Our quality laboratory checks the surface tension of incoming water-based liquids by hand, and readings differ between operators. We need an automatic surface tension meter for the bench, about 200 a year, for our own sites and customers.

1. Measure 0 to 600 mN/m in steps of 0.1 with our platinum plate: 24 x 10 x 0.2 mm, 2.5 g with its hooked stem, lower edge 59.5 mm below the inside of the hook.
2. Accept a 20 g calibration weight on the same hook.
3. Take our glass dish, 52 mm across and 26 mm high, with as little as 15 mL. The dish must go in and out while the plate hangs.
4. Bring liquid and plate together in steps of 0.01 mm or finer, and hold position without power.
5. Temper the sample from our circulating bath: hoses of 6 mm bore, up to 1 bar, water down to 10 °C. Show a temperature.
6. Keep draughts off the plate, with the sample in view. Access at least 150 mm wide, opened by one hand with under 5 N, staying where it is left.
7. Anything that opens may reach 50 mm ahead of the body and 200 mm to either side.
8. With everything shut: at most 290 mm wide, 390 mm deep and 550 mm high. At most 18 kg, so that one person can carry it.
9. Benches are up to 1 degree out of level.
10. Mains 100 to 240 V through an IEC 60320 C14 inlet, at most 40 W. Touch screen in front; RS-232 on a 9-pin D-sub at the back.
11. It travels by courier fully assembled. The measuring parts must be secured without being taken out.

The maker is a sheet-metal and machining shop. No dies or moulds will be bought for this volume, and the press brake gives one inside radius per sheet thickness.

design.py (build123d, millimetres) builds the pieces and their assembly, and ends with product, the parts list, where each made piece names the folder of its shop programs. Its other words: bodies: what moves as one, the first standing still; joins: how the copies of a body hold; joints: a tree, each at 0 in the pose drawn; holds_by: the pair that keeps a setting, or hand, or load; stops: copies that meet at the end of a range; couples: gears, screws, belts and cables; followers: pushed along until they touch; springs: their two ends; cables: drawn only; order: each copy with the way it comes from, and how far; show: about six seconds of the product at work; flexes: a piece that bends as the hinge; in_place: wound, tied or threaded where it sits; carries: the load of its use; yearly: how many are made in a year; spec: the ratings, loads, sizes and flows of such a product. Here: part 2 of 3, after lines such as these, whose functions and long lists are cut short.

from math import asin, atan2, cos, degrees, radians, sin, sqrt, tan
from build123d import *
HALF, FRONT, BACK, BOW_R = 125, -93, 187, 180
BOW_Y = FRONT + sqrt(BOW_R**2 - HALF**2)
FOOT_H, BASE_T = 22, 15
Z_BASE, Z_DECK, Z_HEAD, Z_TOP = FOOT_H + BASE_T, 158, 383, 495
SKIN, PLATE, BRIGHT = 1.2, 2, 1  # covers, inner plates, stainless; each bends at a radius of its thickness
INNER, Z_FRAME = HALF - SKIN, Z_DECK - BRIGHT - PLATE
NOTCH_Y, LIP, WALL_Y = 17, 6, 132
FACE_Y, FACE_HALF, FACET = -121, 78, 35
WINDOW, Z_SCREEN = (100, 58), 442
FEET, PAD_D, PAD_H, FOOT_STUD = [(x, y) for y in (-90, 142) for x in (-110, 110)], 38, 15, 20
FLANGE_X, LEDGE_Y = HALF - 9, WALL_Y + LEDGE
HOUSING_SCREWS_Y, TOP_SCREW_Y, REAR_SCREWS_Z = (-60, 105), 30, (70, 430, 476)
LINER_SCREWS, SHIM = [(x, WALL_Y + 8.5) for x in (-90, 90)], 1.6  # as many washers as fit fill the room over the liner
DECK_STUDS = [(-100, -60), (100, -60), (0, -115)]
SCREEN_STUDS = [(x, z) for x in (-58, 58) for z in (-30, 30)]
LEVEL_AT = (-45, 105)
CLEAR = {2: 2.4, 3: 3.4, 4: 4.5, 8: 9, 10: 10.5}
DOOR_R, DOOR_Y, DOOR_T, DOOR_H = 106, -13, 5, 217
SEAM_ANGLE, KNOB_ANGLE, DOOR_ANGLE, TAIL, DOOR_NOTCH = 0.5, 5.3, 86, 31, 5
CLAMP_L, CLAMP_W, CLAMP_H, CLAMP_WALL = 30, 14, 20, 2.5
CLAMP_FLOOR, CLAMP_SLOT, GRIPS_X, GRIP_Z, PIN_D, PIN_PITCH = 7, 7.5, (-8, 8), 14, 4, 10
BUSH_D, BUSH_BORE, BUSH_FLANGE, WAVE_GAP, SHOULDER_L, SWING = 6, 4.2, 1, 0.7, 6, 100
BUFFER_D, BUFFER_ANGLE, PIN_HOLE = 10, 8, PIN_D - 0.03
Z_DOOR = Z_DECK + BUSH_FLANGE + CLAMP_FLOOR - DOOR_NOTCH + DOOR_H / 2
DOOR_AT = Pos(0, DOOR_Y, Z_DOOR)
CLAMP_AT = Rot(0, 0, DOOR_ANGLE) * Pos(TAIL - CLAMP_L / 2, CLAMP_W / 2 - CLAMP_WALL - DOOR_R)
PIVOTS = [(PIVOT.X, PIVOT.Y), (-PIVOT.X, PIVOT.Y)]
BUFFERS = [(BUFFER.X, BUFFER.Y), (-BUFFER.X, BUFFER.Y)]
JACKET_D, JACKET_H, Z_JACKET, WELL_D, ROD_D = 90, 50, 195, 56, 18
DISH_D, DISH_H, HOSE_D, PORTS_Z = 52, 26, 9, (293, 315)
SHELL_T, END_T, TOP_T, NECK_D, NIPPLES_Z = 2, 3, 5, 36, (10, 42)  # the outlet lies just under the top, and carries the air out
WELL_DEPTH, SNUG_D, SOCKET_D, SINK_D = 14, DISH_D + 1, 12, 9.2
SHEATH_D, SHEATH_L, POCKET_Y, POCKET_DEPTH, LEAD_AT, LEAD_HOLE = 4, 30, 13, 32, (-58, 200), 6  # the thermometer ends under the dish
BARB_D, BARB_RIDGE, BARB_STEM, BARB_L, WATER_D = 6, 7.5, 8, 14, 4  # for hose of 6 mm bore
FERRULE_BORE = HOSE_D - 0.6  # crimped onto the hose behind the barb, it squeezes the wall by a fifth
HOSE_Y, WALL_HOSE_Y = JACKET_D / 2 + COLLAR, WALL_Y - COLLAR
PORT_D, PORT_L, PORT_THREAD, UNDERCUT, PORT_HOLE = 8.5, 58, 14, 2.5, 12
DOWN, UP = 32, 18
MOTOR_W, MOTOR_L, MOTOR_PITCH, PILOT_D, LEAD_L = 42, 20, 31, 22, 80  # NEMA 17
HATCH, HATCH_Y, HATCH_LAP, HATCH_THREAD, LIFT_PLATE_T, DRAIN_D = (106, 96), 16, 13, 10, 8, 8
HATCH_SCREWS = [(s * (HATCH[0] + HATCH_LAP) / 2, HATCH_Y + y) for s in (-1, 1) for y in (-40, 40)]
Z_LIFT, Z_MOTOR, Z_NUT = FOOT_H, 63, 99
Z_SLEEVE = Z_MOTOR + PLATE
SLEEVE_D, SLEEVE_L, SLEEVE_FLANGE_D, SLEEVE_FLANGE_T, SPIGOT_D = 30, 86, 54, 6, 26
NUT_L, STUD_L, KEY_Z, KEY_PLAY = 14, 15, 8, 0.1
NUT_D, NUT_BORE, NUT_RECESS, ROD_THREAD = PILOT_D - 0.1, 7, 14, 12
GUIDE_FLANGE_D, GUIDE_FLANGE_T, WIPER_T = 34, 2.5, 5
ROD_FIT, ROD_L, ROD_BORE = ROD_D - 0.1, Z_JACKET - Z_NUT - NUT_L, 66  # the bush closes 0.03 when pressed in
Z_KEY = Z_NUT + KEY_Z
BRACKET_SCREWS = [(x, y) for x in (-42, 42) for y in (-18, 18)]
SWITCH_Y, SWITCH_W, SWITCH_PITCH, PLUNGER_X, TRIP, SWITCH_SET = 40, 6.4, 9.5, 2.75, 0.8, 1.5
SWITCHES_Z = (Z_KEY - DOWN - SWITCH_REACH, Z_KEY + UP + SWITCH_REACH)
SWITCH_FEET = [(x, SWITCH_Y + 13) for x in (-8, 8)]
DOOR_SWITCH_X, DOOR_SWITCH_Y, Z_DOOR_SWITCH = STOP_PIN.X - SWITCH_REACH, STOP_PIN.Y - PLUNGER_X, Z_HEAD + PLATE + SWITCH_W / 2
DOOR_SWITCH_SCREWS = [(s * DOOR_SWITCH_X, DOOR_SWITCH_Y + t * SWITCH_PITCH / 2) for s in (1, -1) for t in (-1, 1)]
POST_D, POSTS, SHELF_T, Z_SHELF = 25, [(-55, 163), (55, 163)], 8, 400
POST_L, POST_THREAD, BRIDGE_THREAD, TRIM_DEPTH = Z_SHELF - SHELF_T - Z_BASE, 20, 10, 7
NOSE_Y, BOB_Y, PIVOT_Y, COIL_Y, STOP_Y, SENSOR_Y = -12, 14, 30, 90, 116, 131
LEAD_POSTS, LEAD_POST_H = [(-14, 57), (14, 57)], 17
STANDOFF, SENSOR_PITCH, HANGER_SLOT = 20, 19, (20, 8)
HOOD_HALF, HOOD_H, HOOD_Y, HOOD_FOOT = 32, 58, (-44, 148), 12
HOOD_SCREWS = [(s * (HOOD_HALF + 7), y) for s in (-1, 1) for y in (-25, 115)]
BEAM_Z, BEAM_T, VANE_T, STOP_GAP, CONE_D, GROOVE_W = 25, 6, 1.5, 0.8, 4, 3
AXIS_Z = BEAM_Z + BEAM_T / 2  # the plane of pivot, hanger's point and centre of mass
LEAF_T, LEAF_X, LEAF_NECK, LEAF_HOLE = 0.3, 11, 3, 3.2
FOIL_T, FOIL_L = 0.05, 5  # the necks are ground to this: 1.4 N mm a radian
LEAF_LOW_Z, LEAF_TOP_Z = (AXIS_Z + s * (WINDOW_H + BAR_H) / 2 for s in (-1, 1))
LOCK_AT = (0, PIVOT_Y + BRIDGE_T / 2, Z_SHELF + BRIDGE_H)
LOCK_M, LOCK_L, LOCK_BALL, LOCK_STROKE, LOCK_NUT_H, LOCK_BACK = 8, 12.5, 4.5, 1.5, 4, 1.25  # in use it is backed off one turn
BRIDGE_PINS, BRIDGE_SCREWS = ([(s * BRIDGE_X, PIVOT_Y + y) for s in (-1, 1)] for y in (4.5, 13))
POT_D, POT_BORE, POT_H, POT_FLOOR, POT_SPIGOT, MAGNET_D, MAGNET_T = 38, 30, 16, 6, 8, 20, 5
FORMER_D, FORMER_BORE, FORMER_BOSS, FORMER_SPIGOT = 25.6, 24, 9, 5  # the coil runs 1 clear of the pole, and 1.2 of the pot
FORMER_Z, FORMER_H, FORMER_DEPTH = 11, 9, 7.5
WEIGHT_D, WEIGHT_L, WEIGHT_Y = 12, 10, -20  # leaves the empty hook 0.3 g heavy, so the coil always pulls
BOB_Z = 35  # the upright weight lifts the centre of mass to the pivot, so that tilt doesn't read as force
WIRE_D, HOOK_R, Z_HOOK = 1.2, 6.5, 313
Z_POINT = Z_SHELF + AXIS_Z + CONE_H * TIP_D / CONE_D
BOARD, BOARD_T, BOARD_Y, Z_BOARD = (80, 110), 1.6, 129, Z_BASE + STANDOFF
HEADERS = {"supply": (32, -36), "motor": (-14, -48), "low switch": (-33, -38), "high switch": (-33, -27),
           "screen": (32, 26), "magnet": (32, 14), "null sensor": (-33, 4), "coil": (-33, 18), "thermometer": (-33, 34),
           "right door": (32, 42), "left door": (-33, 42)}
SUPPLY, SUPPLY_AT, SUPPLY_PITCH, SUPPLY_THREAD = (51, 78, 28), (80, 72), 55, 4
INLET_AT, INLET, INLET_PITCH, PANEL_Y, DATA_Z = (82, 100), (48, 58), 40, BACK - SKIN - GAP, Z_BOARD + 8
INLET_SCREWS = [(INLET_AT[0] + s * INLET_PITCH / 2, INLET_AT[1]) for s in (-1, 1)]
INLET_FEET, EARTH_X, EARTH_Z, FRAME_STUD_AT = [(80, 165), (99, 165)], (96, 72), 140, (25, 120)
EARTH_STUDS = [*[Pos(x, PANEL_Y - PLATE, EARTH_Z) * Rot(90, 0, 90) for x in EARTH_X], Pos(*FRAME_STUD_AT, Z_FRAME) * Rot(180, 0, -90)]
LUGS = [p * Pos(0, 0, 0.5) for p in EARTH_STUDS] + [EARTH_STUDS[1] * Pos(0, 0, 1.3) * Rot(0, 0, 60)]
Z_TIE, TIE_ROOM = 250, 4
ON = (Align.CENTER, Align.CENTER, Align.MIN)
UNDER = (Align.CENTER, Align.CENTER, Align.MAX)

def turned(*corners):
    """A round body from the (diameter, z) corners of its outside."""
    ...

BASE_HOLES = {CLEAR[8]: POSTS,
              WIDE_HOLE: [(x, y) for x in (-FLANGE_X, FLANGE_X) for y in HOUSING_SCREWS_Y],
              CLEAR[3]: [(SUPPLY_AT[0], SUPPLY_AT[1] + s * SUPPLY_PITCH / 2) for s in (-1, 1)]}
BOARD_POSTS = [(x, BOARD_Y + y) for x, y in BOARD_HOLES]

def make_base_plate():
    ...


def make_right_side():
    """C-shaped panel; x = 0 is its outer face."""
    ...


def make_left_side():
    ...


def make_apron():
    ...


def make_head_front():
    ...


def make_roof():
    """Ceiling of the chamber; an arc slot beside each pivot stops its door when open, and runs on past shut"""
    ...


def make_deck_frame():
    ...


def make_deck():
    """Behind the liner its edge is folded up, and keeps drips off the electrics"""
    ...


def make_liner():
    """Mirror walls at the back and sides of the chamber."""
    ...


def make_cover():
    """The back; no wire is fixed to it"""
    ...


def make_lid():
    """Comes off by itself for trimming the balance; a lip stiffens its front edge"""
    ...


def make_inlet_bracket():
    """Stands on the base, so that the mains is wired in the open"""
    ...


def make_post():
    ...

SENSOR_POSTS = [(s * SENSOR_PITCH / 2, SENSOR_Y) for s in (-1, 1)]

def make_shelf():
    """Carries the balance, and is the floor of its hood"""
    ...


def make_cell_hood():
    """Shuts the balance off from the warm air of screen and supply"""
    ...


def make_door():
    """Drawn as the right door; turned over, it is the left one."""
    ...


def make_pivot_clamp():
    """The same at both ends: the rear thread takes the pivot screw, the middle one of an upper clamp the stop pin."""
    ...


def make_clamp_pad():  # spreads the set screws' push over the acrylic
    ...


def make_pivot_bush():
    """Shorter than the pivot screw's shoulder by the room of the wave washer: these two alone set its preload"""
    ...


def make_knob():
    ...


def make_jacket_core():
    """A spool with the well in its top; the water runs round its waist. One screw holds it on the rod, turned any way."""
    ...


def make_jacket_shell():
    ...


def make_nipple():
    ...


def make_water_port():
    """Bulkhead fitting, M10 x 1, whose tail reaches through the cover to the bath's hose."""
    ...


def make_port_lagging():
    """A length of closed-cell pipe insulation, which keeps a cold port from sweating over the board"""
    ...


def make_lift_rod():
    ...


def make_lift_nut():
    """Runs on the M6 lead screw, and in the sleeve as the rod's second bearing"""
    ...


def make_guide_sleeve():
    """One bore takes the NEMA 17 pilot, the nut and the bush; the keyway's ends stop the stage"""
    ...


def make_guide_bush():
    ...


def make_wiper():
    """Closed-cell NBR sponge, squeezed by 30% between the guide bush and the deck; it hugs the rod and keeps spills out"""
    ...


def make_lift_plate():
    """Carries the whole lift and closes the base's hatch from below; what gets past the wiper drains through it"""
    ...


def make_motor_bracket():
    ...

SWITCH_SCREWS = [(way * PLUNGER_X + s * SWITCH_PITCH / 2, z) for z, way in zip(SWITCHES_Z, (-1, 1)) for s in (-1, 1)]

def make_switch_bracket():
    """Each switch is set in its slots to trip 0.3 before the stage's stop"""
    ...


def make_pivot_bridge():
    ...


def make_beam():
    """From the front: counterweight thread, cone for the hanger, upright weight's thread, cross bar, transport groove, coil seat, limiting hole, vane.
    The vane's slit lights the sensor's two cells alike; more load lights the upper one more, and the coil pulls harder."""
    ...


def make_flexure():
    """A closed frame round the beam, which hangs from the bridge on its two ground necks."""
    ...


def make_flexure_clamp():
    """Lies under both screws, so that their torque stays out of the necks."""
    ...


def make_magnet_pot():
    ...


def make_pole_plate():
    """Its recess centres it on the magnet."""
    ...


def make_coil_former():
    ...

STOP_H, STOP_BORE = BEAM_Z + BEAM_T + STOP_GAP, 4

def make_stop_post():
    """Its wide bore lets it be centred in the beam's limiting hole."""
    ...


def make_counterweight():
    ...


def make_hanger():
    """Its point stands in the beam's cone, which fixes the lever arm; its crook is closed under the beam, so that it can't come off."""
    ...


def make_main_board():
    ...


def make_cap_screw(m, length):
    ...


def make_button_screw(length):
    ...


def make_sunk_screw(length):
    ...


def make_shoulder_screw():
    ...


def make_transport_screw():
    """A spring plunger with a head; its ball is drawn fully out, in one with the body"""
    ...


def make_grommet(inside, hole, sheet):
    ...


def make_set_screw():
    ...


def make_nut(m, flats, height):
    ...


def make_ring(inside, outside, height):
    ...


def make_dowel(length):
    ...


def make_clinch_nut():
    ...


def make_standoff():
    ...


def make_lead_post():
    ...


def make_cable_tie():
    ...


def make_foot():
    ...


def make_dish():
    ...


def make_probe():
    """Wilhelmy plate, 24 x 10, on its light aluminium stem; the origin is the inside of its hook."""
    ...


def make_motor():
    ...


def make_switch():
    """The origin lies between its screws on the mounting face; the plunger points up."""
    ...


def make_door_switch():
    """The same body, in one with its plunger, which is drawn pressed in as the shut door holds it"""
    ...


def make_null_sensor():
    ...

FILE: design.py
def make_screen():
    with BuildPart() as screen:
        Box(105.5, 67.2, 5, align=ON)
        Box(124, 74, 1.6, align=UNDER)
        Box(80, 40, 6, align=UNDER)
        with Locations(*SCREEN_STUDS):
            Hole(1.8)
    return screen.part


TERMINALS = dict(zip(("L", "N", "PE", "-V", "+V"), range(16, -17, -8)))


def make_supply():
    with BuildPart() as supply:
        Box(*SUPPLY, align=ON)
        with Locations((0, SUPPLY[1] / 2 + 7, 4)):
            Box(42, 14, 14, align=ON)
        with GridLocations(0, SUPPLY_PITCH, 1, 2):
            Hole(1.5, SUPPLY_THREAD)
    return supply.part

def make_inlet():
    with BuildPart() as inlet:
        Box(*INLET, 3, align=ON)
        Box(27, 47, 25, align=UNDER)
        with Locations((0, -12, 3)):
            Box(24, 16, 16, align=UNDER, mode=Mode.SUBTRACT)
        with Locations((0, 16, 3)):
            Box(18, 11, 4, align=ON)
        with GridLocations(INLET_PITCH, 0, 2, 1):
            Hole(CLEAR[3] / 2)
    return inlet.part


def make_lug(hole, outside):
    """A ring lug whose barrel points along x."""
    with BuildPart() as lug:
        Cylinder(outside / 2, 0.8, align=ON)
        with Locations((outside / 2, 0)):
            Box(8, 4, 0.8, align=ON)
        with Locations((outside / 2 + 7, 0)):
            Box(8, 4, 4, align=ON)
        Hole(hole / 2)
    return lug.part


if __name__ == "__main__":
    BELOW, AHEAD, BEHIND = Rot(180, 0, 0), Rot(90, 0, 0), Rot(-90, 0, 0)  # where a part's own +z points
    FLIP = Rot(0, 180, 0)

    def at(places, z):
        return [Pos(x, y, z) for x, y in places]

    def upright(places, y):
        return [Pos(x, y, z) for x, z in places]

    m3x8, m3x12, m4x10, m4x16, m8x25 = (make_cap_screw(*size) for size in ((3, 8), (3, 12), (4, 10), (4, 16), (8, 25)))
    nut3, nut4, washer3, washer4 = make_nut(3, 5.5, 2.4), make_nut(4, 7, 3.2), make_ring(3.2, 7, 0.5), make_ring(4.3, 9, 0.8)
    wide_washer, weld_stud = make_ring(3.2, 9, 0.8), turned((4.5, 0), (4.5, 0.8), (3, 0.8), (3, 12))
    door, knob, clamp, pad, bush = make_door(), make_knob(), make_pivot_clamp(), make_clamp_pad(), make_pivot_bush()
    post, nipple, port, switch, dowel = make_post(), make_nipple(), make_water_port(), make_switch(), make_dowel(12)
    clinch, standoff, foot = make_clinch_nut(), make_standoff(), make_foot()

    doors = [DOOR_AT, DOOR_AT * FLIP]
    knobs = [d * Rot(0, 0, KNOB_ANGLE) * Pos(0, -DOOR_R) * AHEAD for d in doors]
    low, high = Z_DECK + BUSH_FLANGE - Z_DOOR, Z_HEAD - BUSH_FLANGE - WAVE_GAP - Z_DOOR
    clamps = [tail * end for tail in (doors[0] * CLAMP_AT, doors[1] * CLAMP_AT * FLIP) for end in (Pos(0, 0, low), Pos(0, 0, high) * FLIP)]
    pivot_x = (PIN_PITCH, -PIN_PITCH, -PIN_PITCH, PIN_PITCH)
    pad_y = CLAMP_WALL + DOOR_T - CLAMP_W / 2
    sides = (FLANGE_X, -FLANGE_X)
    flanges = [[Pos(x, TOP_SCREW_Y, Z_TOP - SKIN), *[Pos(x, BACK - SKIN, z) * BEHIND for z in REAR_SCREWS_Z],
                *[Pos(x, y, Z_BASE) * BELOW for y in HOUSING_SCREWS_Y]] for x in sides]
    screen_studs = [Pos(x, FACE_Y + SKIN, Z_SCREEN + z) * BEHIND for x, z in SCREEN_STUDS]
    deck_studs = [p * BELOW for p in at(DECK_STUDS, Z_DECK - BRIGHT)]
    switches = [Pos(-PLUNGER_X, SWITCH_Y, SWITCHES_Z[0]), Pos(PLUNGER_X, SWITCH_Y, SWITCHES_Z[1]) * FLIP]
    beside = AHEAD * Rot(0, 90, 0)
    door_switches = [Pos(DOOR_SWITCH_X, DOOR_SWITCH_Y, Z_HEAD + PLATE + SWITCH_W) * beside,
                     Pos(-DOOR_SWITCH_X, DOOR_SWITCH_Y, Z_HEAD + PLATE) * beside * BELOW]
    leaf_clamps = [Pos(0, PIVOT_Y - LEAF_T, Z_SHELF + z) * AHEAD for z in (LEAF_TOP_Z, LEAF_LOW_Z)]
    nose, bob, cell = Pos(0, NOSE_Y, Z_SHELF + AXIS_Z) * AHEAD, Pos(0, BOB_Y, Z_SHELF + BEAM_Z + BEAM_T), Pos(0, COIL_Y, Z_SHELF)
    trims = [(nose, NOSE_Y - WEIGHT_Y), (bob, BOB_Z - BEAM_Z - BEAM_T)]
    port_seats = [Pos(0, WALL_Y + BRIGHT, z) * BEHIND for z in PORTS_Z]
    well = Pos(0, 0, Z_JACKET + JACKET_H - WELL_DEPTH)
    hose_ends = [Pos(0, HOSE_Y, Z_JACKET + z) * BEHIND for z in NIPPLES_Z] + [Pos(0, WALL_HOSE_Y, z) * BEHIND * FLIP for z in PORTS_Z]

    assembly = Compound(children=[
        Pos(0, 0, Z_BASE) * make_base_plate(),  # Base plate-1
        *[p * foot for p in at(FEET, 0)],  # Levelling foot
        *[p * make_nut(8, 13, 4) for p in at(FEET, FOOT_H - 4)],  # Foot lock nut
        *[p * post for p in at(POSTS, Z_BASE)],  # Post
        *[p * m8x25 for p in [q * BELOW for q in at(POSTS, FOOT_H)] + at(POSTS, Z_SHELF)],  # Post screw
        Pos(HALF, 0) * make_right_side(),  # Right side-1
        Pos(-HALF, 0) * make_left_side(),  # Left side-1
        *[p * Pos(0, 0, -SKIN) * BELOW * clinch for side in flanges for p in side],  # Clinch nut
        Pos(0, BOW_Y, Z_BASE) * make_apron(),  # Apron-1
        Pos(0, 0, Z_FRAME) * make_deck_frame(),  # Deck frame-1
        Pos(0, 0, Z_HEAD) * make_roof(),  # Roof-1
        Pos(0, 0, Z_HEAD) * make_head_front(),  # Head front-1
        *[p * Pos(0, 0, BASE_T) * washer4 for side in flanges for p in side[4:]],  # Housing washer
        *[p * Pos(0, 0, BASE_T + 0.8) * make_cap_screw(4, 20) for side in flanges for p in side[4:]],  # Housing screw
        Pos() * make_cover(),  # Cover-1
        Pos() * make_lid(),  # Lid-1
        *[p * Pos(0, 0, SKIN) * make_button_screw(6) for side in flanges for p in side[:4]],  # Cover screw
        Pos(0, 0, Z_DECK) * make_deck(),  # Deck-1
        *[p * weld_stud for p in deck_studs],  # Deck stud
        *[p * Pos(0, 0, PLATE) * wide_washer for p in deck_studs],  # Deck washer
        *[p * Pos(0, 0, PLATE + 0.8) * nut3 for p in deck_studs],  # Deck nut
        Pos(*LEVEL_AT, Z_DECK) * turned((15, 0), (15, 6)),  # Bubble level-1

        Pos(0, 0, Z_DECK) * make_liner(),  # Liner-1
        *[p * m3x12 for p in at(LINER_SCREWS, Z_DECK + BRIGHT) + [q * BELOW for q in at(LINER_SCREWS, Z_HEAD - SHIM - BRIGHT)]],  # Liner screw
        *[p * wide_washer for z in (SHIM, SHIM / 2) for p in at(LINER_SCREWS, Z_HEAD - z)],  # Liner washer
        *[p * nut3 for p in [q * BELOW for q in at(LINER_SCREWS, Z_FRAME)] + at(LINER_SCREWS, Z_HEAD + PLATE)],  # Liner nut
        *[p * weld_stud for p in screen_studs],  # Screen stud
        *[p * Pos(0, 0, 0.8) * make_ring(3.2, 6, 5) for p in screen_studs],  # Screen spacer
        Pos(0, FACE_Y + SKIN + 5.8, Z_SCREEN) * AHEAD * make_screen(),  # Touch screen-1
        *[p * Pos(0, 0, 7.4) * nut3 for p in screen_studs],  # Screen nut
        *[p * door for p in doors],  # Door
        *[p * knob for p in knobs],  # Knob
        *[p * Pos(0, 0, -DOOR_T - 0.1) * BELOW * washer4 for p in knobs],  # Knob washer
        *[p * Pos(0, 0, -DOOR_T - 0.9) * BELOW * make_button_screw(16) for p in knobs],  # Knob screw
        *[p * clamp for p in clamps],  # Pivot clamp
        *[p * Pos(0, pad_y, (CLAMP_H + CLAMP_FLOOR) / 2) * BEHIND * pad for p in clamps],  # Clamp pad
        *[p * Pos(x, pad_y + PLATE + 5, GRIP_Z) * BEHIND * make_set_screw() for p in clamps for x in GRIPS_X],  # Clamp screw
        *[p * Pos(x, 0) * BELOW * make_shoulder_screw() for p, x in zip(clamps, pivot_x)],  # Pivot screw
        *[p * Pos(0, 0, -10) * make_dowel(16) for p in clamps[1::2]],  # Stop pin
        *[p * end * bush for p in at(PIVOTS, 0) for end in (Pos(0, 0, Z_DECK), Pos(0, 0, Z_HEAD) * BELOW)],  # Pivot bush
        *[p * make_ring(4.3, 9, 0.5) for p in at(PIVOTS, Z_DOOR + high)],  # Wave washer
        *[p * turned((BUFFER_D, -10), (BUFFER_D, 0), (4, 0), (4, 10)) for p in at(BUFFERS, Z_HEAD)],  # Door buffer
        *[p * nut4 for p in at(BUFFERS, Z_HEAD + PLATE)],  # Buffer nut
        *[p * make_door_switch() for p in door_switches],  # Door switch
        *[p * make_cap_screw(2, 8) for p in at(DOOR_SWITCH_SCREWS, Z_HEAD + PLATE + SWITCH_W)],  # Door switch screw
        Pos(0, 0, Z_LIFT) * make_lift_plate(),  # Lift plate-1
        *[p * BELOW * m4x16 for p in at(HATCH_SCREWS, Z_LIFT - LIFT_PLATE_T)],  # Lift plate screw
        Pos(0, 0, Z_LIFT) * make_motor_bracket(),  # Motor bracket-1
        Pos(0, SWITCH_Y, Z_LIFT) * make_switch_bracket(),  # Switch bracket-1
        *[p * m4x10 for p in at(BRACKET_SCREWS + SWITCH_FEET, Z_LIFT + PLATE) + at(INLET_FEET, Z_BASE + PLATE)],  # Bracket screw
        Pos(0, 0, Z_MOTOR) * make_motor(),  # Stepper motor-1
        Pos(0, 0, Z_MOTOR) * turned((6, 4 - MOTOR_L), (6, LEAD_L)),  # Lead screw-1
        Pos(0, 0, Z_SLEEVE) * make_guide_sleeve(),  # Guide sleeve-1

        *[Pos(0, 0, Z_SLEEVE + SLEEVE_FLANGE_T) * p * m3x12 for p in GridLocations(MOTOR_PITCH, MOTOR_PITCH, 2, 2)],  # Motor screw
        Pos(0, 0, Z_SLEEVE + SLEEVE_L) * make_guide_bush(),  # Guide bush-1
        Pos(0, 0, (Z_SLEEVE + SLEEVE_L + GUIDE_FLANGE_T + Z_DECK - BRIGHT - WIPER_T) / 2) * make_wiper(),  # Wiper-1
        Pos(0, 0, Z_NUT) * make_lift_nut(),  # Lift nut-1
        Pos(0, 4, Z_KEY) * BEHIND * make_dowel(35),  # Key pin-1
        Pos(0, 0, Z_NUT + NUT_L) * make_lift_rod(),  # Lift rod-1
        *[p * switch for p in switches],  # Limit switch
        *[p * Pos(PLUNGER_X, -SWITCH_W / 2) * turned((2.5, 3), (2.5, 8.5)) for p in switches],  # Switch plunger
        *[p * AHEAD * make_cap_screw(2, 12) for p in upright(SWITCH_SCREWS, SWITCH_Y - SWITCH_W)],  # Switch screw
        *[p * BEHIND * make_ring(2.2, 5, 0.3) for p in upright(SWITCH_SCREWS, SWITCH_Y + PLATE)],  # Switch washer
        *[p * BEHIND * make_nut(2, 4, 1.6) for p in upright(SWITCH_SCREWS, SWITCH_Y + PLATE + 0.3)],  # Switch nut
        Pos(0, 0, Z_JACKET) * make_jacket_core(),  # Jacket core-1
        Pos(0, 0, Z_JACKET) * make_jacket_shell(),  # Jacket shell-1
        *[Pos(0, JACKET_D / 2, Z_JACKET + z) * BEHIND * nipple for z in NIPPLES_Z],  # Nipple
        well * Pos(0, 0, (8.96 - SINK_D) / 2) * make_sunk_screw(30),  # Jacket screw-1
        well * make_dish(),  # Dish-1
        Pos(0, POCKET_Y, Z_JACKET + POCKET_DEPTH) * turned((SHEATH_D, -SHEATH_L), (SHEATH_D, 0)),  # Thermometer-1
        Pos(LEAD_AT[0], WALL_Y, LEAD_AT[1]) * BEHIND * make_grommet(2, LEAD_HOLE, BRIGHT),  # Lead grommet-1
        *[Pos(0, WALL_Y, z) * AHEAD * port for z in PORTS_Z],  # Water port
        *[p * make_ring(10.5, 20, 2) for p in port_seats],  # Port washer
        *[p * Pos(0, 0, 2) * make_nut(10, 16, 8.4) for p in port_seats],  # Port nut
        *[p * Pos(0, 0, PORT_THREAD - BRIGHT) * make_port_lagging() for p in port_seats],  # Port lagging
        *[Pos(0, BACK - SKIN, z) * BEHIND * make_grommet(PORT_D, PORT_HOLE, SKIN) for z in PORTS_Z],  # Port grommet
        *[p * make_ring(FERRULE_BORE, FERRULE_BORE + 1, BARB_STEM - 1) for p in hose_ends],  # Hose ferrule
        Pos(0, 0, Z_SHELF) * make_shelf(),  # Shelf-1
        Pos(0, PIVOT_Y, Z_SHELF) * make_pivot_bridge(),  # Pivot bridge-1
        *[p * dowel for p in at(BRIDGE_PINS, Z_SHELF - 6)],  # Bridge pin
        *[p * BELOW * m4x16 for p in at(BRIDGE_SCREWS, Z_SHELF - SHELF_T)],  # Bridge screw
        Pos(LOCK_AT) * Pos(0, 0, LOCK_NUT_H + LOCK_BACK) * make_transport_screw(),  # Transport screw-1
        Pos(LOCK_AT) * make_nut(LOCK_M, 13, LOCK_NUT_H),  # Transport nut-1
        cell * make_magnet_pot(),  # Magnet pot-1
        cell * Pos(0, 0, -SHELF_T) * BELOW * make_ring(4.3, 12, 1),  # Pot washer-1
        cell * Pos(0, 0, -SHELF_T - 1) * BELOW * make_button_screw(12),  # Pot screw-1
        cell * Pos((POT_D + POT_BORE) / 4, 0, POT_H) * Box(3, 5, 2, align=ON),  # Magnet sensor-1
        cell * Pos(0, 0, POT_FLOOR) * turned((MAGNET_D, 0), (MAGNET_D, MAGNET_T)),  # Magnet-1
        cell * Pos(0, 0, POT_FLOOR + MAGNET_T) * make_pole_plate(),  # Pole plate-1
        Pos(0, 0, Z_SHELF + BEAM_Z) * make_beam(),  # Beam-1
        Pos(0, PIVOT_Y, Z_SHELF + AXIS_Z) * AHEAD * make_flexure(),  # Flexure-1
        *[p * make_flexure_clamp() for p in leaf_clamps],  # Flexure clamp
        *[p * Pos(x, 0, PLATE) * m3x8 for p in leaf_clamps for x in (-LEAF_X, LEAF_X)],  # Flexure screw
        cell * Pos(0, 0, FORMER_Z) * make_coil_former(),  # Coil former-1
        cell * Pos(0, 0, FORMER_Z + 0.5) * make_ring(FORMER_D + 0.05, FORMER_D + 2, 4),  # Coil-1
        cell * Pos(0, 0, BEAM_Z + BEAM_T) * washer3,  # Former washer-1
        cell * Pos(0, 0, BEAM_Z + BEAM_T + 0.5) * m3x8,  # Former screw-1
        *[p * Pos(0, 0, 24) * turned((3, -30), (3, 0)) for p in (nose, bob)],  # Trim stud
        *[p * Pos(0, 0, s) * make_counterweight() for p, s in trims],  # Counterweight
        *[p * Pos(0, 0, z) * nut3 for p, s in trims for z in (0, s + WEIGHT_L)],  # Trim lock nut
        Pos(0, STOP_Y, Z_SHELF) * make_stop_post(),  # Stop post-1
        Pos(0, STOP_Y, Z_SHELF + STOP_H) * wide_washer,  # Stop washer-1
        Pos(0, STOP_Y, Z_SHELF + STOP_H + 0.8) * make_cap_screw(3, 40),  # Stop screw-1
        *[p * standoff for p in at(BOARD_POSTS, Z_BASE) + at(SENSOR_POSTS, Z_SHELF)],  # Standoff
        Pos(0, SENSOR_Y, Z_SHELF + STANDOFF) * make_null_sensor(),  # Null sensor-1
        *[p * m3x8 for p in at(SENSOR_POSTS, Z_SHELF + STANDOFF + 2.5)],  # Sensor screw
        *[p * make_lead_post() for p in at(LEAD_POSTS, Z_SHELF)],  # Solder terminal
        Pos(0, 0, Z_SHELF) * make_cell_hood(),  # Cell hood-1
        *[p * m3x8 for p in at(HOOD_SCREWS, Z_SHELF + BRIGHT)],  # Hood screw
        Pos(0, 0, Z_POINT) * make_hanger(),  # Hanger-1
        Pos(0, 0, Z_HOOK + WIRE_D / 2 + 0.02) * Rot(0, 0, 113) * make_probe(),  # Wilhelmy plate-1
        Pos(0, BOARD_Y, Z_BOARD) * make_main_board(),  # Main board-1
        *[p * m3x8 for p in at(BOARD_POSTS, Z_BOARD + BOARD_T)],  # Board screw
        Pos(*SUPPLY_AT, Z_BASE) * make_supply(),  # Power supply-1
        *[p * BELOW * make_cap_screw(3, 18) for p in at(BASE_HOLES[CLEAR[3]], FOOT_H)],  # Supply screw
        Pos() * make_inlet_bracket(),  # Inlet bracket-1
        Pos(INLET_AT[0], PANEL_Y, INLET_AT[1]) * BEHIND * Rot(0, 0, 180) * make_inlet(),  # Mains inlet-1
        *[p * BEHIND * m3x8 for p in upright(INLET_SCREWS, PANEL_Y + 3)],  # Inlet screw
        *[p * Pos(0, 0, -PLATE) * turned((4, 0), (4, 12)) for p in EARTH_STUDS],  # Earth stud
        *[p * make_ring(4.3, 8, 0.5) for p in EARTH_STUDS],  # Earth washer
        *[p * make_lug(4.3, 8) for p in LUGS],  # Earth lug
        *[p * Pos(0, 0, 0.8) * nut4 for p in (LUGS[0], LUGS[3], LUGS[2])],  # Earth nut
        *[p * Rot(0, 0, angle) * make_cable_tie() for p, angle in zip(at(POSTS, Z_TIE), (0, 180))],  # Cable tie
    ])


def copies(name, *numbers):
    return [f"{name}-{k}" for k in numbers]


def every(name, count):
    return copies(name, *range(1, count + 1))


def put(names, way=None, travel=30):
    step = {"put": [names] if isinstance(names, str) else names}
    return step | {"from": list(way), "travel": travel} if way else step


def thread(male, d, pitch, start, end):
    return {"male": male, "d": d, "pitch": pitch, "from": list(start), "to": list(end)}


def axial(male, d, pitch, z0, z1):
    return thread(male, d, pitch, (0, 0, z0), (0, 0, z1))


def cable(d, colour, *points):
    """Each point is a place and a direction, with its body first unless that is the frame."""
    return {"d": d, "finish": colour, "through": [[p[0] if len(p) == 3 else "frame", list(p[-2]), list(p[-1])] for p in points]}


def header(name, shift=0):
    x, y = HEADERS[name]
    return x, BOARD_Y + y + shift, Z_BOARD + BOARD_T


def tied(side, shift=0):
    """Where a cable rises through the tie on a post."""
    x, y = POSTS[1]
    return (side * (x - (POST_D + TIE_ROOM) / 2), y + shift, Z_TIE), TOP


def lug(k, way):
    """The mouth of a lug's barrel, for a wire that leaves it (1) or arrives (-1)."""
    return (LUGS[k - 1] * Pos(15, 0, 2)).position, LUGS[k - 1].x_axis.direction * way


def terminal(name):
    return SUPPLY_AT[0] + TERMINALS[name], SUPPLY_AT[1] + SUPPLY[1] / 2 + 7, Z_BASE + 18


TOP, BOTTOM, REAR, FORE, RIGHT, LEFT = (0, 0, 1), (0, 0, -1), (0, 1, 0), (0, -1, 0), (1, 0, 0), (-1, 0, 0)


def side_steps(name, k, way):
    return [{"group": f"{name} panel", "steps": [put(f"{name} side-1"), put(f"Clinch nut-{k}", BOTTOM, 10),
                                                 put(copies("Clinch nut", k + 1, k + 2, k + 3), FORE, 10), put(copies("Clinch nut", k + 4, k + 5), TOP, 10)]},
            put(f"@{name} panel", way)]


def hinge_steps(k, hand):
    """Each clamp is screwed to its bush while the housing is still open below; the wave washer is slid in over the upper one first."""
    out = Vector(0, -1).rotate(Axis.Z, hand * (DOOR_ANGLE - 90))
    inward = Vector(0, 1).rotate(Axis.Z, hand * DOOR_ANGLE)
    steps = []
    for n, way, pin, washer in ((2 * k - 1, -1, [], []), (2 * k, 1, [put(f"Stop pin-{k}", TOP)], [put(f"Wave washer-{k}", inward)])):
        steps += [{"group": f"hinge {n}", "steps": [put(f"Pivot clamp-{n}"), *pin, put(f"Clamp pad-{n}", out, 40),
                                                    put(copies("Clamp screw", 2 * n - 1, 2 * n), inward)]},
                  {"put": [f"@hinge {n}"], "path": [[0, 0, -12 * way], [0, -200, 0]]}, *washer, put(f"Pivot screw-{n}", (0, 0, way))]
    return steps

def door_steps(k, hand):
    """The pane slides into its clamps, and the set screws are then tightened."""
    pull = Vector(0, -1).rotate(Axis.Z, hand * KNOB_ANGLE)
    return [{"group": f"pane {k}", "steps": [put(f"Door-{k}"), put(f"Knob washer-{k}", -pull), put(f"Knob screw-{k}", -pull)]},
            put(f"@pane {k}", Vector(0, -1).rotate(Axis.Z, hand * (DOOR_ANGLE - 90)), 200)]


def door_body(k):
    pairs = [f"{name}-{n}" for name in ("Pivot clamp", "Clamp pad", "Pivot screw") for n in (2 * k - 1, 2 * k)]
    return [f"{name}-{k}" for name in ("Door", "Knob", "Knob washer", "Knob screw", "Stop pin")] + pairs + every("Clamp screw", 4 * k)[-4:]


WHITE, STAINLESS, ALU, BRASS = ("steel DC01", "#e9e6e6 paint"), ("stainless steel 304", "stainless steel"), ("aluminium 6061-T6", "aluminium"), ("brass C360", "brass")
ZINC, IRON, BRONZE = ("steel DC01", "zinc steel"), ("mild steel S235", "zinc steel"), ("phosphor bronze", "bronze")
TURNED_STAINLESS, FOAM = ("stainless steel 303", "stainless steel"), ("foam", "black rubber")
MADE = {"Base plate": ("aluminium 6061-T6", "#1d1b26 paint"), "Right side": WHITE, "Left side": WHITE, "Apron": WHITE, "Head front": WHITE,
        "Roof": WHITE, "Deck frame": WHITE, "Cover": WHITE, "Deck": STAINLESS, "Liner": ("stainless steel 304", "polished stainless steel"),
        "Post": ALU, "Shelf": ALU, "Door": ("acrylic", "clear"), "Pivot clamp": ("brass C360", "chrome"), "Clamp pad": STAINLESS,
        "Pivot bush": BRONZE, "Knob": ("acetal (POM)", "black plastic"), "Jacket core": STAINLESS, "Jacket shell": STAINLESS,
        "Nipple": STAINLESS, "Water port": TURNED_STAINLESS, "Lift rod": TURNED_STAINLESS, "Lift nut": BRASS, "Guide sleeve": ALU,
        "Guide bush": BRONZE, "Motor bracket": ZINC, "Switch bracket": ZINC, "Pivot bridge": ALU, "Beam": ALU, "Flexure": BRONZE,
        "Magnet pot": IRON, "Pole plate": IRON, "Coil former": ALU, "Stop post": BRASS, "Counterweight": BRASS, "Hanger": STAINLESS,
        "Main board": ("FR4", "green plastic"), "Lid": WHITE, "Inlet bracket": ZINC, "Lift plate": ALU, "Wiper": FOAM, "Port lagging": FOAM,
        "Flexure clamp": STAINLESS, "Cell hood": ("aluminium 5052-H32", "aluminium")}
STANDARD = {"ISO4762 M2x12": ["Switch screw"], "ISO4762 M2x8": ["Door switch screw"], "ISO4762 M3x12": ["Motor screw", "Liner screw"],
            "ISO4762 M3x8": ["Flexure screw", "Former screw", "Sensor screw", "Hood screw", "Board screw", "Inlet screw"],
            "ISO4762 M3x18": ["Supply screw"], "ISO4762 M3x40": ["Stop screw"], "ISO10642 M4x30": ["Jacket screw"],
            "ISO4762 M4x10": ["Bracket screw"], "ISO4762 M4x16": ["Bridge screw", "Lift plate screw"], "ISO4762 M4x20": ["Housing screw"],
            "ISO4762 M8x25": ["Post screw"], "ISO7380 M4x6": ["Cover screw"], "ISO7380 M4x12": ["Pot screw"], "ISO7380 M4x16": ["Knob screw"],
            "ISO4026 M4x5": ["Clamp screw"], "ISO4032 M2": ["Switch nut"], "ISO7089 M2": ["Switch washer"], "ISO7089 M10": ["Port washer"],
            "ISO4032 M3": ["Deck nut", "Screen nut", "Trim lock nut", "Liner nut"], "ISO4032 M4": ["Earth nut", "Buffer nut"],
            "ISO4035 M8": ["Foot lock nut", "Transport nut"], "ISO4032 M10x1": ["Port nut"], "CLINCH M4": ["Clinch nut"], "STUD M4x12": ["Earth stud"],
            "ISO7089 M3": ["Former washer"], "ISO7089 M4": ["Housing washer"], "NYLON M4": ["Knob washer"],
            "DIN137 M4": ["Wave washer"], "ISO2338 4x35": ["Key pin"],
            "ROD M3x30": ["Trim stud"], "MAGNET 20x5": ["Magnet"]}
# The motor's 60 ohm windings take no more than 0.2 A from the 12 V supply, however the driver is set: the stage stalls at about 100 N.
MOTOR, SWITCH = "stepper motor NEMA 17 x 20, 12 V 0.2 A, with lead screw M6 x 80", "subminiature limit switch, pin plunger, 30 V 0.1 A"
UNITS = {"Levelling foot": ("levelling foot M8 x 20, rubber pad 38", "rubber", "black rubber", 35),
         **dict.fromkeys(("Deck stud", "Screen stud"), ("weld stud ISO 13918 PT M3 x 12, A2", *STAINLESS, 0.7)),
         **dict.fromkeys(("Deck washer", "Stop washer", "Liner washer"), ("large washer ISO 7093, 3.2 x 9, A2", *STAINLESS, 0.3)),
         "Bridge pin": ("hardened dowel pin ISO 8734, 4 x 12, C1", "stainless steel 420", "stainless steel", 1.2),
         "Stop pin": ("hardened dowel pin ISO 8734, 4 x 16, C1", "stainless steel 420", "stainless steel", 1.6),
         "Pivot screw": ("shoulder screw 4 x 6, M3 x 5 with locking patch, A2", *STAINLESS, 1.4),
         "Transport screw": ("spring plunger with socket head M8 x 12.5, ball 4.5, stroke 1.5, 18 to 31 N, stainless", *STAINLESS, 8),
         "Pot washer": ("large washer ISO 7093, 4.3 x 12, A2", *STAINLESS, 0.8),
         "Lead grommet": ("grommet for a 6 mm hole, bore 2", "rubber EPDM", "grey rubber", 0.3),
         "Port grommet": ("grommet for a 12 mm hole, bore 8.5", "rubber EPDM", "black rubber", 0.5),
         "Door buffer": ("rubber buffer 10 x 10 on a steel stud M4 x 10", "rubber", "grey rubber", 2),
         "Hose ferrule": ("crimp ferrule for 9 mm hose, 7 long", *STAINLESS, 0.8),
         "Solder terminal": ("insulated turret terminal, 17 high, on a stud M3 x 6", "PTFE", "white plastic", 1.5),
         "Cable tie": ("cable tie 3.6 x 140", "PA6", "white plastic", 0.6),
         "Screen spacer": ("spacer 3.2 x 6 x 5", "brass C360", "brass", 0.8),
         "Standoff": ("hexagon standoff M3 x 20, male and female", "brass C360", "brass", 4),
         "Bubble level": ("circular bubble level 15 x 6", "acrylic", "#c8e080 plastic", 2),
         "Touch screen": ("4.3 inch serial touch screen display, 5 V 1.2 W", "glass", "#5f66ad plastic", 110),
         "Stepper motor": (MOTOR, "steel", "blackened steel", 110), "Lead screw": (MOTOR, "stainless steel 304", "stainless steel", 22),
         "Door switch": ("subminiature switch, pin plunger, 30 V 2 A", "PBT-GF30", "black plastic", 2),
         "Limit switch": (SWITCH, "PBT-GF30", "black plastic", 2), "Switch plunger": (SWITCH, "acetal (POM)", "red plastic", 0.1),
         "Dish": ("borosilicate sample dish 52 x 26", "glass", "clear", 21),
         "Wilhelmy plate": ("platinum Wilhelmy plate 24 x 10 with hooked stem", "platinum", "stainless steel", 2.5),
         "Coil": ("self-bonded air coil, 270 turns of 0.1 enamelled wire, 49 ohm", "copper", "copper", 1.7),
         "Null sensor": ("differential slotted optical sensor with leads, two matched cells, 3.2 gap, 5 V 0.1 W", "PC", "black plastic", 2),
         "Thermometer": ("Pt1000 temperature sensor in a sheath 4 x 30, with lead", *STAINLESS, 2),
         "Magnet sensor": ("NTC temperature sensor 10k with leads, for bonding", "PBT-GF30", "black plastic", 0.1),  # corrects the reading for the magnet's warmth
         "Power supply": ("enclosed power supply, 100-240 V in, 12 V 25 W out", "aluminium", "aluminium", 200),
         "Mains inlet": ("IEC 60320 C14 mains inlet with switch and 1 A fuse, 250 V", "PA6 V0", "black plastic", 30),
         "Earth washer": ("toothed lock washer DIN 6798 A 4.3", "spring steel", "zinc steel", 0.14),
         "Earth lug": ("ring terminal for M4, crimped", "copper", "tin", 1)}

MORE = {"Levelling foot": {"threads": [axial(True, 8, 1.25, PAD_H, PAD_H + FOOT_STUD)]},
        "Deck stud": {"threads": [axial(True, 3, 0.5, 1, 12)]}, "Screen stud": {"threads": [axial(True, 3, 0.5, 1, 12)]},
        "Standoff": {"threads": [axial(True, 3, 0.5, 0, -6), axial(False, 3, 0.5, STANDOFF, STANDOFF - 9)]},
        "Stepper motor": {"threads": [thread(False, 3, 0.5, p.position, p.position - (0, 0, 5)) for p in GridLocations(MOTOR_PITCH, MOTOR_PITCH, 2, 2)]},
        "Door buffer": {"threads": [axial(True, 4, 0.7, 0, 10)]}, "Solder terminal": {"threads": [axial(True, 3, 0.5, 0, -6)]},
        **dict.fromkeys(("Former screw", "Former washer"), dict(zip(("material", "finish"), BRASS))),  # steel would be drawn to the magnet
        "Jacket screw": dict(zip(("material", "finish"), STAINLESS)), "Pivot screw": {"threads": [axial(True, 3, 0.5, 0, -5)]},
        "Lead screw": {"threads": [axial(True, 6, 1, 3, LEAD_L)]}, "Transport screw": {"threads": [axial(True, LOCK_M, 1.25, 0, -LOCK_L)]},
        "Power supply": {"threads": [thread(False, 3, 0.5, (0, y, 0), (0, y, SUPPLY_THREAD)) for y in (-SUPPLY_PITCH / 2, SUPPLY_PITCH / 2)]},
        "Lift nut": {"threads": [axial(True, 12, 1, NUT_L + UNDERCUT, NUT_L + STUD_L), axial(False, 6, 1, NUT_RECESS, NUT_L + STUD_L)]},
        "Lift rod": {"threads": [axial(False, 12, 1, 0, STUD_L + 2), axial(False, 4, 0.7, ROD_L + STUD_L, ROD_L + STUD_L - ROD_THREAD)]},
        "Beam": {"threads": [thread(False, 3, 0.5, (0, NOSE_Y, BEAM_T / 2), (0, NOSE_Y + TRIM_DEPTH, BEAM_T / 2))]},
        "Flexure": {"flexible": True}}
PIECES = ({name: {"folder": name.lower().replace(" ", "_"), "material": m, "finish": f} for name, (m, f) in MADE.items()}
          | {name: {"bought": standard} for standard, names in STANDARD.items() for name in names}
          | {name: dict(zip(("bought", "material", "finish", "grams"), unit)) for name, unit in UNITS.items()})

TILT = round(degrees(asin(STOP_GAP / (STOP_Y - PIVOT_Y + 4.5))), 2) - 0.01
INLET_Y, Z_LEADS = PANEL_Y - 25, Z_SHELF + 2.5

product = {
    "name": "Automatic surface tensiometer",
    "yearly": 200,
    "pieces": {name: piece | MORE.get(name, {}) for name, piece in PIECES.items()},
    "bodies": {"frame": ["Base plate-1"], "right door": door_body(1), "left door": door_body(2), "rotor": ["Lead screw-1"],
               "stage": ["Lift nut-1", "Key pin-1", "Lift rod-1", "Jacket core-1", "Jacket shell-1", *every("Nipple", 2),
                         *every("Hose ferrule", 2), "Jacket screw-1", "Thermometer-1", "Dish-1"],
               "low plunger": ["Switch plunger-1"], "high plunger": ["Switch plunger-2"],
               "beam": ["Beam-1", "Coil former-1", "Coil-1", "Former washer-1", "Former screw-1", *every("Trim stud", 2), *every("Counterweight", 2),
                        *every("Trim lock nut", 4), "Flexure clamp-2", *copies("Flexure screw", 3, 4), "Hanger-1", "Wilhelmy plate-1"]},
    "joins": [*[[side, piece, "weld"] for side in ("Right side-1", "Left side-1")  # TIG, ground flush
                for piece in ("Apron-1", "Deck frame-1", "Roof-1", "Head front-1")],
              ["Apron-1", "Deck frame-1", "weld"], ["Head front-1", "Roof-1", "weld"],
              *[[piece, "Jacket shell-1", "weld"] for piece in ("Jacket core-1", *every("Nipple", 2))],  # TIG, tight all round
              *[[stud, "Deck-1", "weld"] for stud in every("Deck stud", 3)],  # capacitor discharge
              *[[stud, "Head front-1", "weld"] for stud in every("Screen stud", 4)],
              *[[nut, "Right side-1" if k < 6 else "Left side-1", "press"] for k, nut in enumerate(every("Clinch nut", 12))],
              *[[f"Bridge pin-{k}", "Shelf-1", "press"] for k in (1, 2)],
              *[[f"Stop pin-{k}", f"Pivot clamp-{2 * k}", "press"] for k in (1, 2)],
              *[[f"Pivot bush-{k}", "Deck frame-1" if k % 2 else "Roof-1", "press"] for k in (1, 2, 3, 4)],
              ["Guide bush-1", "Guide sleeve-1", "press"], ["Key pin-1", "Lift nut-1", "press"], ["Earth stud-3", "Deck frame-1", "press"],
              *[[stud, "Inlet bracket-1", "press"] for stud in every("Earth stud", 2)], *[[f"Cable tie-{k}", f"Post-{k}", "tie"] for k in (1, 2)],
              ["Lift rod-1", "Lift nut-1", "glue"],  # thread lock
              ["Liner-1", "Deck-1", "glue"],  # neutral-curing (alkoxy) silicone sealant closes the liner's foot and its bend reliefs against spills
              ["Thermometer-1", "Jacket core-1", "glue"], ["Magnet sensor-1", "Magnet pot-1", "glue"],  # heat-conducting epoxy
              ["Lead grommet-1", "Liner-1", "snap"], *[[grommet, "Cover-1", "snap"] for grommet in every("Port grommet", 2)],
              ["Magnet-1", "Magnet pot-1", "glue"], ["Pole plate-1", "Magnet-1", "glue"], ["Coil-1", "Coil former-1", "glue"],
              ["Bubble level-1", "Deck-1", "glue"],
              ["Dish-1", "Jacket core-1", "rests"], ["Hanger-1", "Beam-1", "rests"], ["Wilhelmy plate-1", "Hanger-1", "rests"]],
    "joints": [*[{"name": name, "type": "hinge", "on": "frame", "moves": name, "at": [*PIVOTS[k], Z_DOOR], "axis": [0, 0, 1 - 2 * k],
                  "range": [0, SWING], "holds_by": [f"Wave washer-{k + 1}", f"Pivot clamp-{2 * k + 2}"]}
                 for k, name in enumerate(("right door", "left door"))],
               {"name": "motor", "type": "hinge", "on": "frame", "moves": "rotor", "at": [0, 0, Z_MOTOR], "axis": [0, 0, -1], "range": [-360 * DOWN, 360 * UP]},
               {"name": "lift", "type": "slide", "on": "frame", "moves": "stage", "at": [0, 0, Z_NUT], "axis": [0, 0, 1], "range": [-DOWN, UP]},
               *[{"name": name, "type": "slide", "on": "frame", "moves": name, "at": [0, SWITCH_Y - SWITCH_W / 2, SWITCHES_Z[k]],
                  "axis": [0, 0, 2 * k - 1], "range": [0, 1]} for k, name in enumerate(("low plunger", "high plunger"))],
               # the liquid tips the beam, and the coil's current brings it back to null and holds it there
               {"name": "balance", "type": "hinge", "on": "frame", "moves": "beam", "axis": [1, 0, 0], "range": [-TILT, TILT],
                "at": [0, PIVOT_Y - FOIL_T / 2, Z_SHELF + AXIS_Z], "flexes": "Flexure-1", "holds_by": "load"}],
    # the leaf is screwed down at both ends and hangs straight, with no preload
    "springs": [{"copy": "Flexure-1", "from": ["frame", [LEAF_X, PIVOT_Y, Z_SHELF + LEAF_TOP_Z]], "to": ["beam", [LEAF_X, PIVOT_Y, Z_SHELF + LEAF_LOW_Z]]}],
    "couples": [{"follows": "lift", "drive": "motor", "ratio": 1 / 360, "between": ["Lift nut-1", "Lead screw-1"]}],
    "followers": [{"joint": name, "between": [f"Switch plunger-{k}", "Key pin-1"], "toward": -1} for k, name in ((1, "low plunger"), (2, "high plunger"))],
    "stops": [*[{"joint": name, "at": angle, "between": pair} for k, name in ((1, "right door"), (2, "left door"))
                for angle, pair in ((0, [f"Door-{k}", f"Door buffer-{k}"]), (SWING, [f"Stop pin-{k}", "Roof-1"]))],
              *[{"joint": "lift", "at": z, "between": ["Key pin-1", "Guide sleeve-1"]} for z in (-DOWN, UP)],
              {"joint": "balance", "at": -TILT, "between": ["Beam-1", "Stop post-1"]},
              {"joint": "balance", "at": TILT, "between": ["Beam-1", "Stop washer-1"]}],
    "cables": [
        # silicone hoses, 6 x 9, in at the low nipple and out at the high one; they are hollow, lie over the barbs and hold the ferrules
        cable(HOSE_D, "#cdbfb2 rubber", ("stage", (0, HOSE_Y, Z_JACKET + NIPPLES_Z[0]), REAR), ("stage", (0, HOSE_Y + BARB_L, Z_JACKET + NIPPLES_Z[0]), REAR),
              ("stage", (30, 88, 211), (1, 0.3, 0.3)), ((72, 100, 260), TOP), ((27, 96, 290), (-1, 0, 0.1)),
              ((0, WALL_HOSE_Y - BARB_L, PORTS_Z[0]), REAR), ((0, WALL_HOSE_Y, PORTS_Z[0]), REAR)),
        cable(HOSE_D, "#cdbfb2 rubber", ("stage", (0, HOSE_Y, Z_JACKET + NIPPLES_Z[1]), REAR), ("stage", (0, HOSE_Y + BARB_L, Z_JACKET + NIPPLES_Z[1]), REAR),
              ("stage", (30, 85, 240), (1, 0, 0.25)), ((70, 84, 272), TOP), ((27, 91, 307), (-1, 0.3, 0.4)),
              ((0, WALL_HOSE_Y - BARB_L, PORTS_Z[1]), REAR), ((0, WALL_HOSE_Y, PORTS_Z[1]), REAR)),
        # mains and earth
        cable(2.5, "brown plastic", ((INLET_AT[0] + 8, INLET_Y, 112), FORE), (terminal("L"), BOTTOM)),
        cable(2.5, "blue plastic", ((INLET_AT[0], INLET_Y, 112), FORE), (terminal("N"), BOTTOM)),
        cable(2.5, "green plastic", ((INLET_AT[0] + 8, INLET_Y, 88), FORE), ((102, 154, 110), TOP), ((98, 166, 162), (0, 1, 1)), lug(1, -1)),
        cable(2.5, "green plastic", lug(2, 1), ((76, 166, 162), (0, -1, -1)), ((78, 142, 120), BOTTOM), (terminal("PE"), BOTTOM)),
        cable(2.5, "green plastic", lug(4, 1), ((42, 181, 150), LEFT), ((26, 160, 146), FORE), lug(3, -1)),
        # 12 V, motor and switches
        cable(2, "red plastic", (terminal("+V"), TOP), ((48, 104, 80), (-1, -1, 0)), (header("supply", -2), BOTTOM)),
        cable(2, "black plastic", (terminal("-V"), TOP), ((50, 108, 84), (-1, -1, 0)), (header("supply", 2), BOTTOM)),
        cable(4, "black plastic", ((-14, MOTOR_W / 2, Z_MOTOR - MOTOR_L + 6), REAR), ((-22, 50, 60), (0, 1, 1)), ((-16, 72, 78), REAR), (header("motor"), BOTTOM)),
        *[cable(1.2, "white plastic", ((x + way * PLUNGER_X, SWITCH_Y - SWITCH_W / 2, z + way * 7), (0, 0, way)),
                ((-22, 38 + x / 4, z + way * 10), (-1, 1, 0)), ((-33, 80 + x / 4, 84 + way * 4), REAR), (header(name, x / 6.4), BOTTOM))
          for name, z, way in zip(("low switch", "high switch"), SWITCHES_Z, (-1, 1)) for x in (-8, 8)],
        # the motor's 12 V goes up to the right door's switch, across to the left door's, and back down to the board
        *[cable(1, "red plastic", (header(f"{name} door"), TOP), tied(s, 4.9), ((36 * s, 182, 392), TOP), ((57 * s, 120, 442), FORE),
                ((s * (DOOR_SWITCH_X - 7), DOOR_SWITCH_Y, Z_DOOR_SWITCH), (s, 0, 0))) for s, name in ((1, "right"), (-1, "left"))],
        cable(1, "red plastic", ((DOOR_SWITCH_X - 7, DOOR_SWITCH_Y - 8, Z_DOOR_SWITCH), LEFT), ((0, -70, Z_DOOR_SWITCH), LEFT),
              ((7 - DOOR_SWITCH_X, DOOR_SWITCH_Y - 8, Z_DOOR_SWITCH), LEFT)),
        # up the back to the head
        cable(4, "grey plastic", (header("screen"), TOP), tied(1), ((30, 182, 395), TOP), ((50, 120, Z_SCREEN), FORE), ((50, -50, Z_SCREEN), FORE),
              ((30, FACE_Y + SKIN + 11.8, Z_SCREEN), FORE)),
        cable(3, "grey plastic", (header("null sensor"), TOP), tied(-1), ((-20, 182, 392), TOP), ((0, 165, Z_LEADS), FORE), ((0, HOOD_Y[1] - 3, Z_LEADS), FORE),
              ((0, SENSOR_Y + 3.2, Z_SHELF + STANDOFF + 1.5), FORE)),
        cable(1.5, "white plastic", (header("magnet"), TOP), tied(1, -3), ((20, 182, 392), TOP), ((4, 165, Z_LEADS), FORE), ((4, HOOD_Y[1] - 3, Z_LEADS), FORE),
              ((19, 125, Z_SHELF + POT_H), FORE), (((POT_D + POT_BORE) / 4, COIL_Y + 2.5, Z_SHELF + POT_H + 1), FORE)),
        *[cable(1, "red plastic", (header("coil", s), TOP), tied(-1, 3 + 0.6 * s), ((-28 + s, 182, 392), TOP), ((7 * s, 165, Z_LEADS), FORE),
                ((7 * s, HOOD_Y[1] - 3, Z_LEADS), FORE), ((25 * s, 120, Z_SHELF + 6), FORE), ((25 * s, 75, Z_SHELF + 12), FORE), ((x, y, Z_SHELF + LEAD_POST_H), FORE))
          for s, (x, y) in zip((-1, 1), LEAD_POSTS)],
        # the coil's own ends run along the beam and leave it in slack loops near the pivot
        *[cable(0.1, "copper", ((x, y, Z_SHELF + LEAD_POST_H), TOP), ("beam", (s * (BEAM_T / 2 + 0.1), y - 6, Z_SHELF + AXIS_Z), REAR),
                ("beam", (s * (FORMER_D / 2 + 0.5), COIL_Y, Z_SHELF + FORMER_Z + 4.5), BOTTOM)) for s, (x, y) in zip((-1, 1), LEAD_POSTS)],
        # the thermometer's lead leaves the jacket below, and hangs in a slack loop behind it
        cable(2, "white plastic", (header("thermometer"), TOP), tied(-1, -3), ((-48, 146, 225), BOTTOM), ((LEAD_AT[0], WALL_Y + 4, LEAD_AT[1]), FORE),
              ((LEAD_AT[0], WALL_Y - 3, LEAD_AT[1]), FORE), ((-50, 100, 176), (0, -1, 0)), ("stage", (-18, 46, Z_JACKET - 2), (0.5, -1, 0)),
              ("stage", (-3, POCKET_Y + 6, Z_JACKET - 2), (0.5, -1, 0)), ("stage", (0, POCKET_Y, Z_JACKET + POCKET_DEPTH - SHEATH_L), TOP))],
    "order": [
        put("Base plate-1"),
        *[step for k in (1, 2, 3, 4) for step in ({"group": f"foot {k}", "steps": [put(f"Levelling foot-{k}"), put(f"Foot lock nut-{k}", TOP)]}, put(f"@foot {k}", BOTTOM))],
        put(every("Post", 2), TOP), put(every("Post screw", 2), BOTTOM),
        put("Power supply-1", TOP), put(every("Supply screw", 2), BOTTOM),
        {"group": "mains", "steps": [put("Inlet bracket-1"), put(every("Earth stud", 2), REAR), put(every("Earth washer", 2), FORE),
                                     put(every("Earth lug", 2), FORE), put("Earth lug-4", FORE), put(every("Earth nut", 2), FORE)]},
        put("@mains", REAR), put(copies("Bracket screw", 7, 8), TOP), put("Mains inlet-1", REAR), put(every("Inlet screw", 2), REAR),
        put(every("Standoff", 4), TOP), put("Main board-1", TOP), put(every("Board screw", 4), TOP),
        {"group": "housing", "steps": [
            put("Deck frame-1"), put("Earth stud-3", TOP), put("Apron-1", BOTTOM),
            *side_steps("Right", 1, RIGHT), put("Roof-1", LEFT), *side_steps("Left", 7, LEFT),
            {"group": "face", "steps": [put("Head front-1"), put(every("Screen stud", 4), REAR)]}, put("@face", FORE),  # now powder coated
            {"group": "deck", "steps": [put("Deck-1"), put(every("Deck stud", 3), BOTTOM)]}, {"put": ["@deck"], "path": [[0, 0, 15], [0, -320, 0]]},
            put(every("Deck washer", 3), BOTTOM), put(every("Deck nut", 3), BOTTOM),
            {"group": "wall", "steps": [put("Liner-1"), put(every("Water port", 2), FORE, 80), put("Lead grommet-1", FORE),
                                        put(every("Port washer", 2), REAR, 80), put(every("Port nut", 2), REAR, 80), put(every("Port lagging", 2), REAR, 80)]},
            put("@wall", FORE, 300), put(copies("Pivot bush", 1, 3), TOP, 10), put(copies("Pivot bush", 2, 4), BOTTOM, 10),
            put(every("Liner washer", 2), REAR), put(copies("Liner washer", 3, 4), REAR), put(copies("Liner screw", 1, 2), TOP), put(copies("Liner screw", 3, 4), BOTTOM),
            put(copies("Liner nut", 1, 2), BOTTOM), put(copies("Liner nut", 3, 4), TOP), put("Bubble level-1", TOP),
            put(every("Door buffer", 2), BOTTOM), put(every("Buffer nut", 2), TOP), *hinge_steps(1, 1), *hinge_steps(2, -1),
            put(every("Door switch", 2), TOP), put(every("Door switch screw", 4), TOP),
            put(every("Screen spacer", 4), REAR), {"put": ["Touch screen-1"], "path": [[0, 30, 0], [0, 0, 120]]}, put(every("Screen nut", 4), REAR)]},

        put("@housing", TOP, 380), put(every("Housing washer", 4), BOTTOM), put(every("Housing screw", 4), BOTTOM),
        *[{"put": [f"Earth {name}-3"], "path": [[0, 0, -15], [0, 80, 0]]} for name in ("washer", "lug", "nut")],
        {"group": "lift", "steps": [
            put("Guide sleeve-1"), put("Guide bush-1", TOP),
            {"group": "ram", "steps": [put("Lift rod-1"), put("Lift nut-1", BOTTOM)]}, put("@ram", BOTTOM, 150), put("Key pin-1", REAR),
            put("Motor bracket-1", BOTTOM), put(["Stepper motor-1", "Lead screw-1"], BOTTOM, 120), put(every("Motor screw", 4), TOP),
            put("Wiper-1", TOP, 70), put("Lift plate-1", BOTTOM),
            {"group": "switches", "steps": [put("Switch bracket-1"), *[put([f"Limit switch-{k}", f"Switch plunger-{k}"], FORE) for k in (1, 2)],
                                            put(every("Switch screw", 4), FORE), put(every("Switch washer", 4), REAR), put(every("Switch nut", 4), REAR)]},
            put("@switches", REAR), put(every("Bracket screw", 6), TOP)]},
        put("@lift", BOTTOM, 220), put(every("Lift plate screw", 4), BOTTOM),
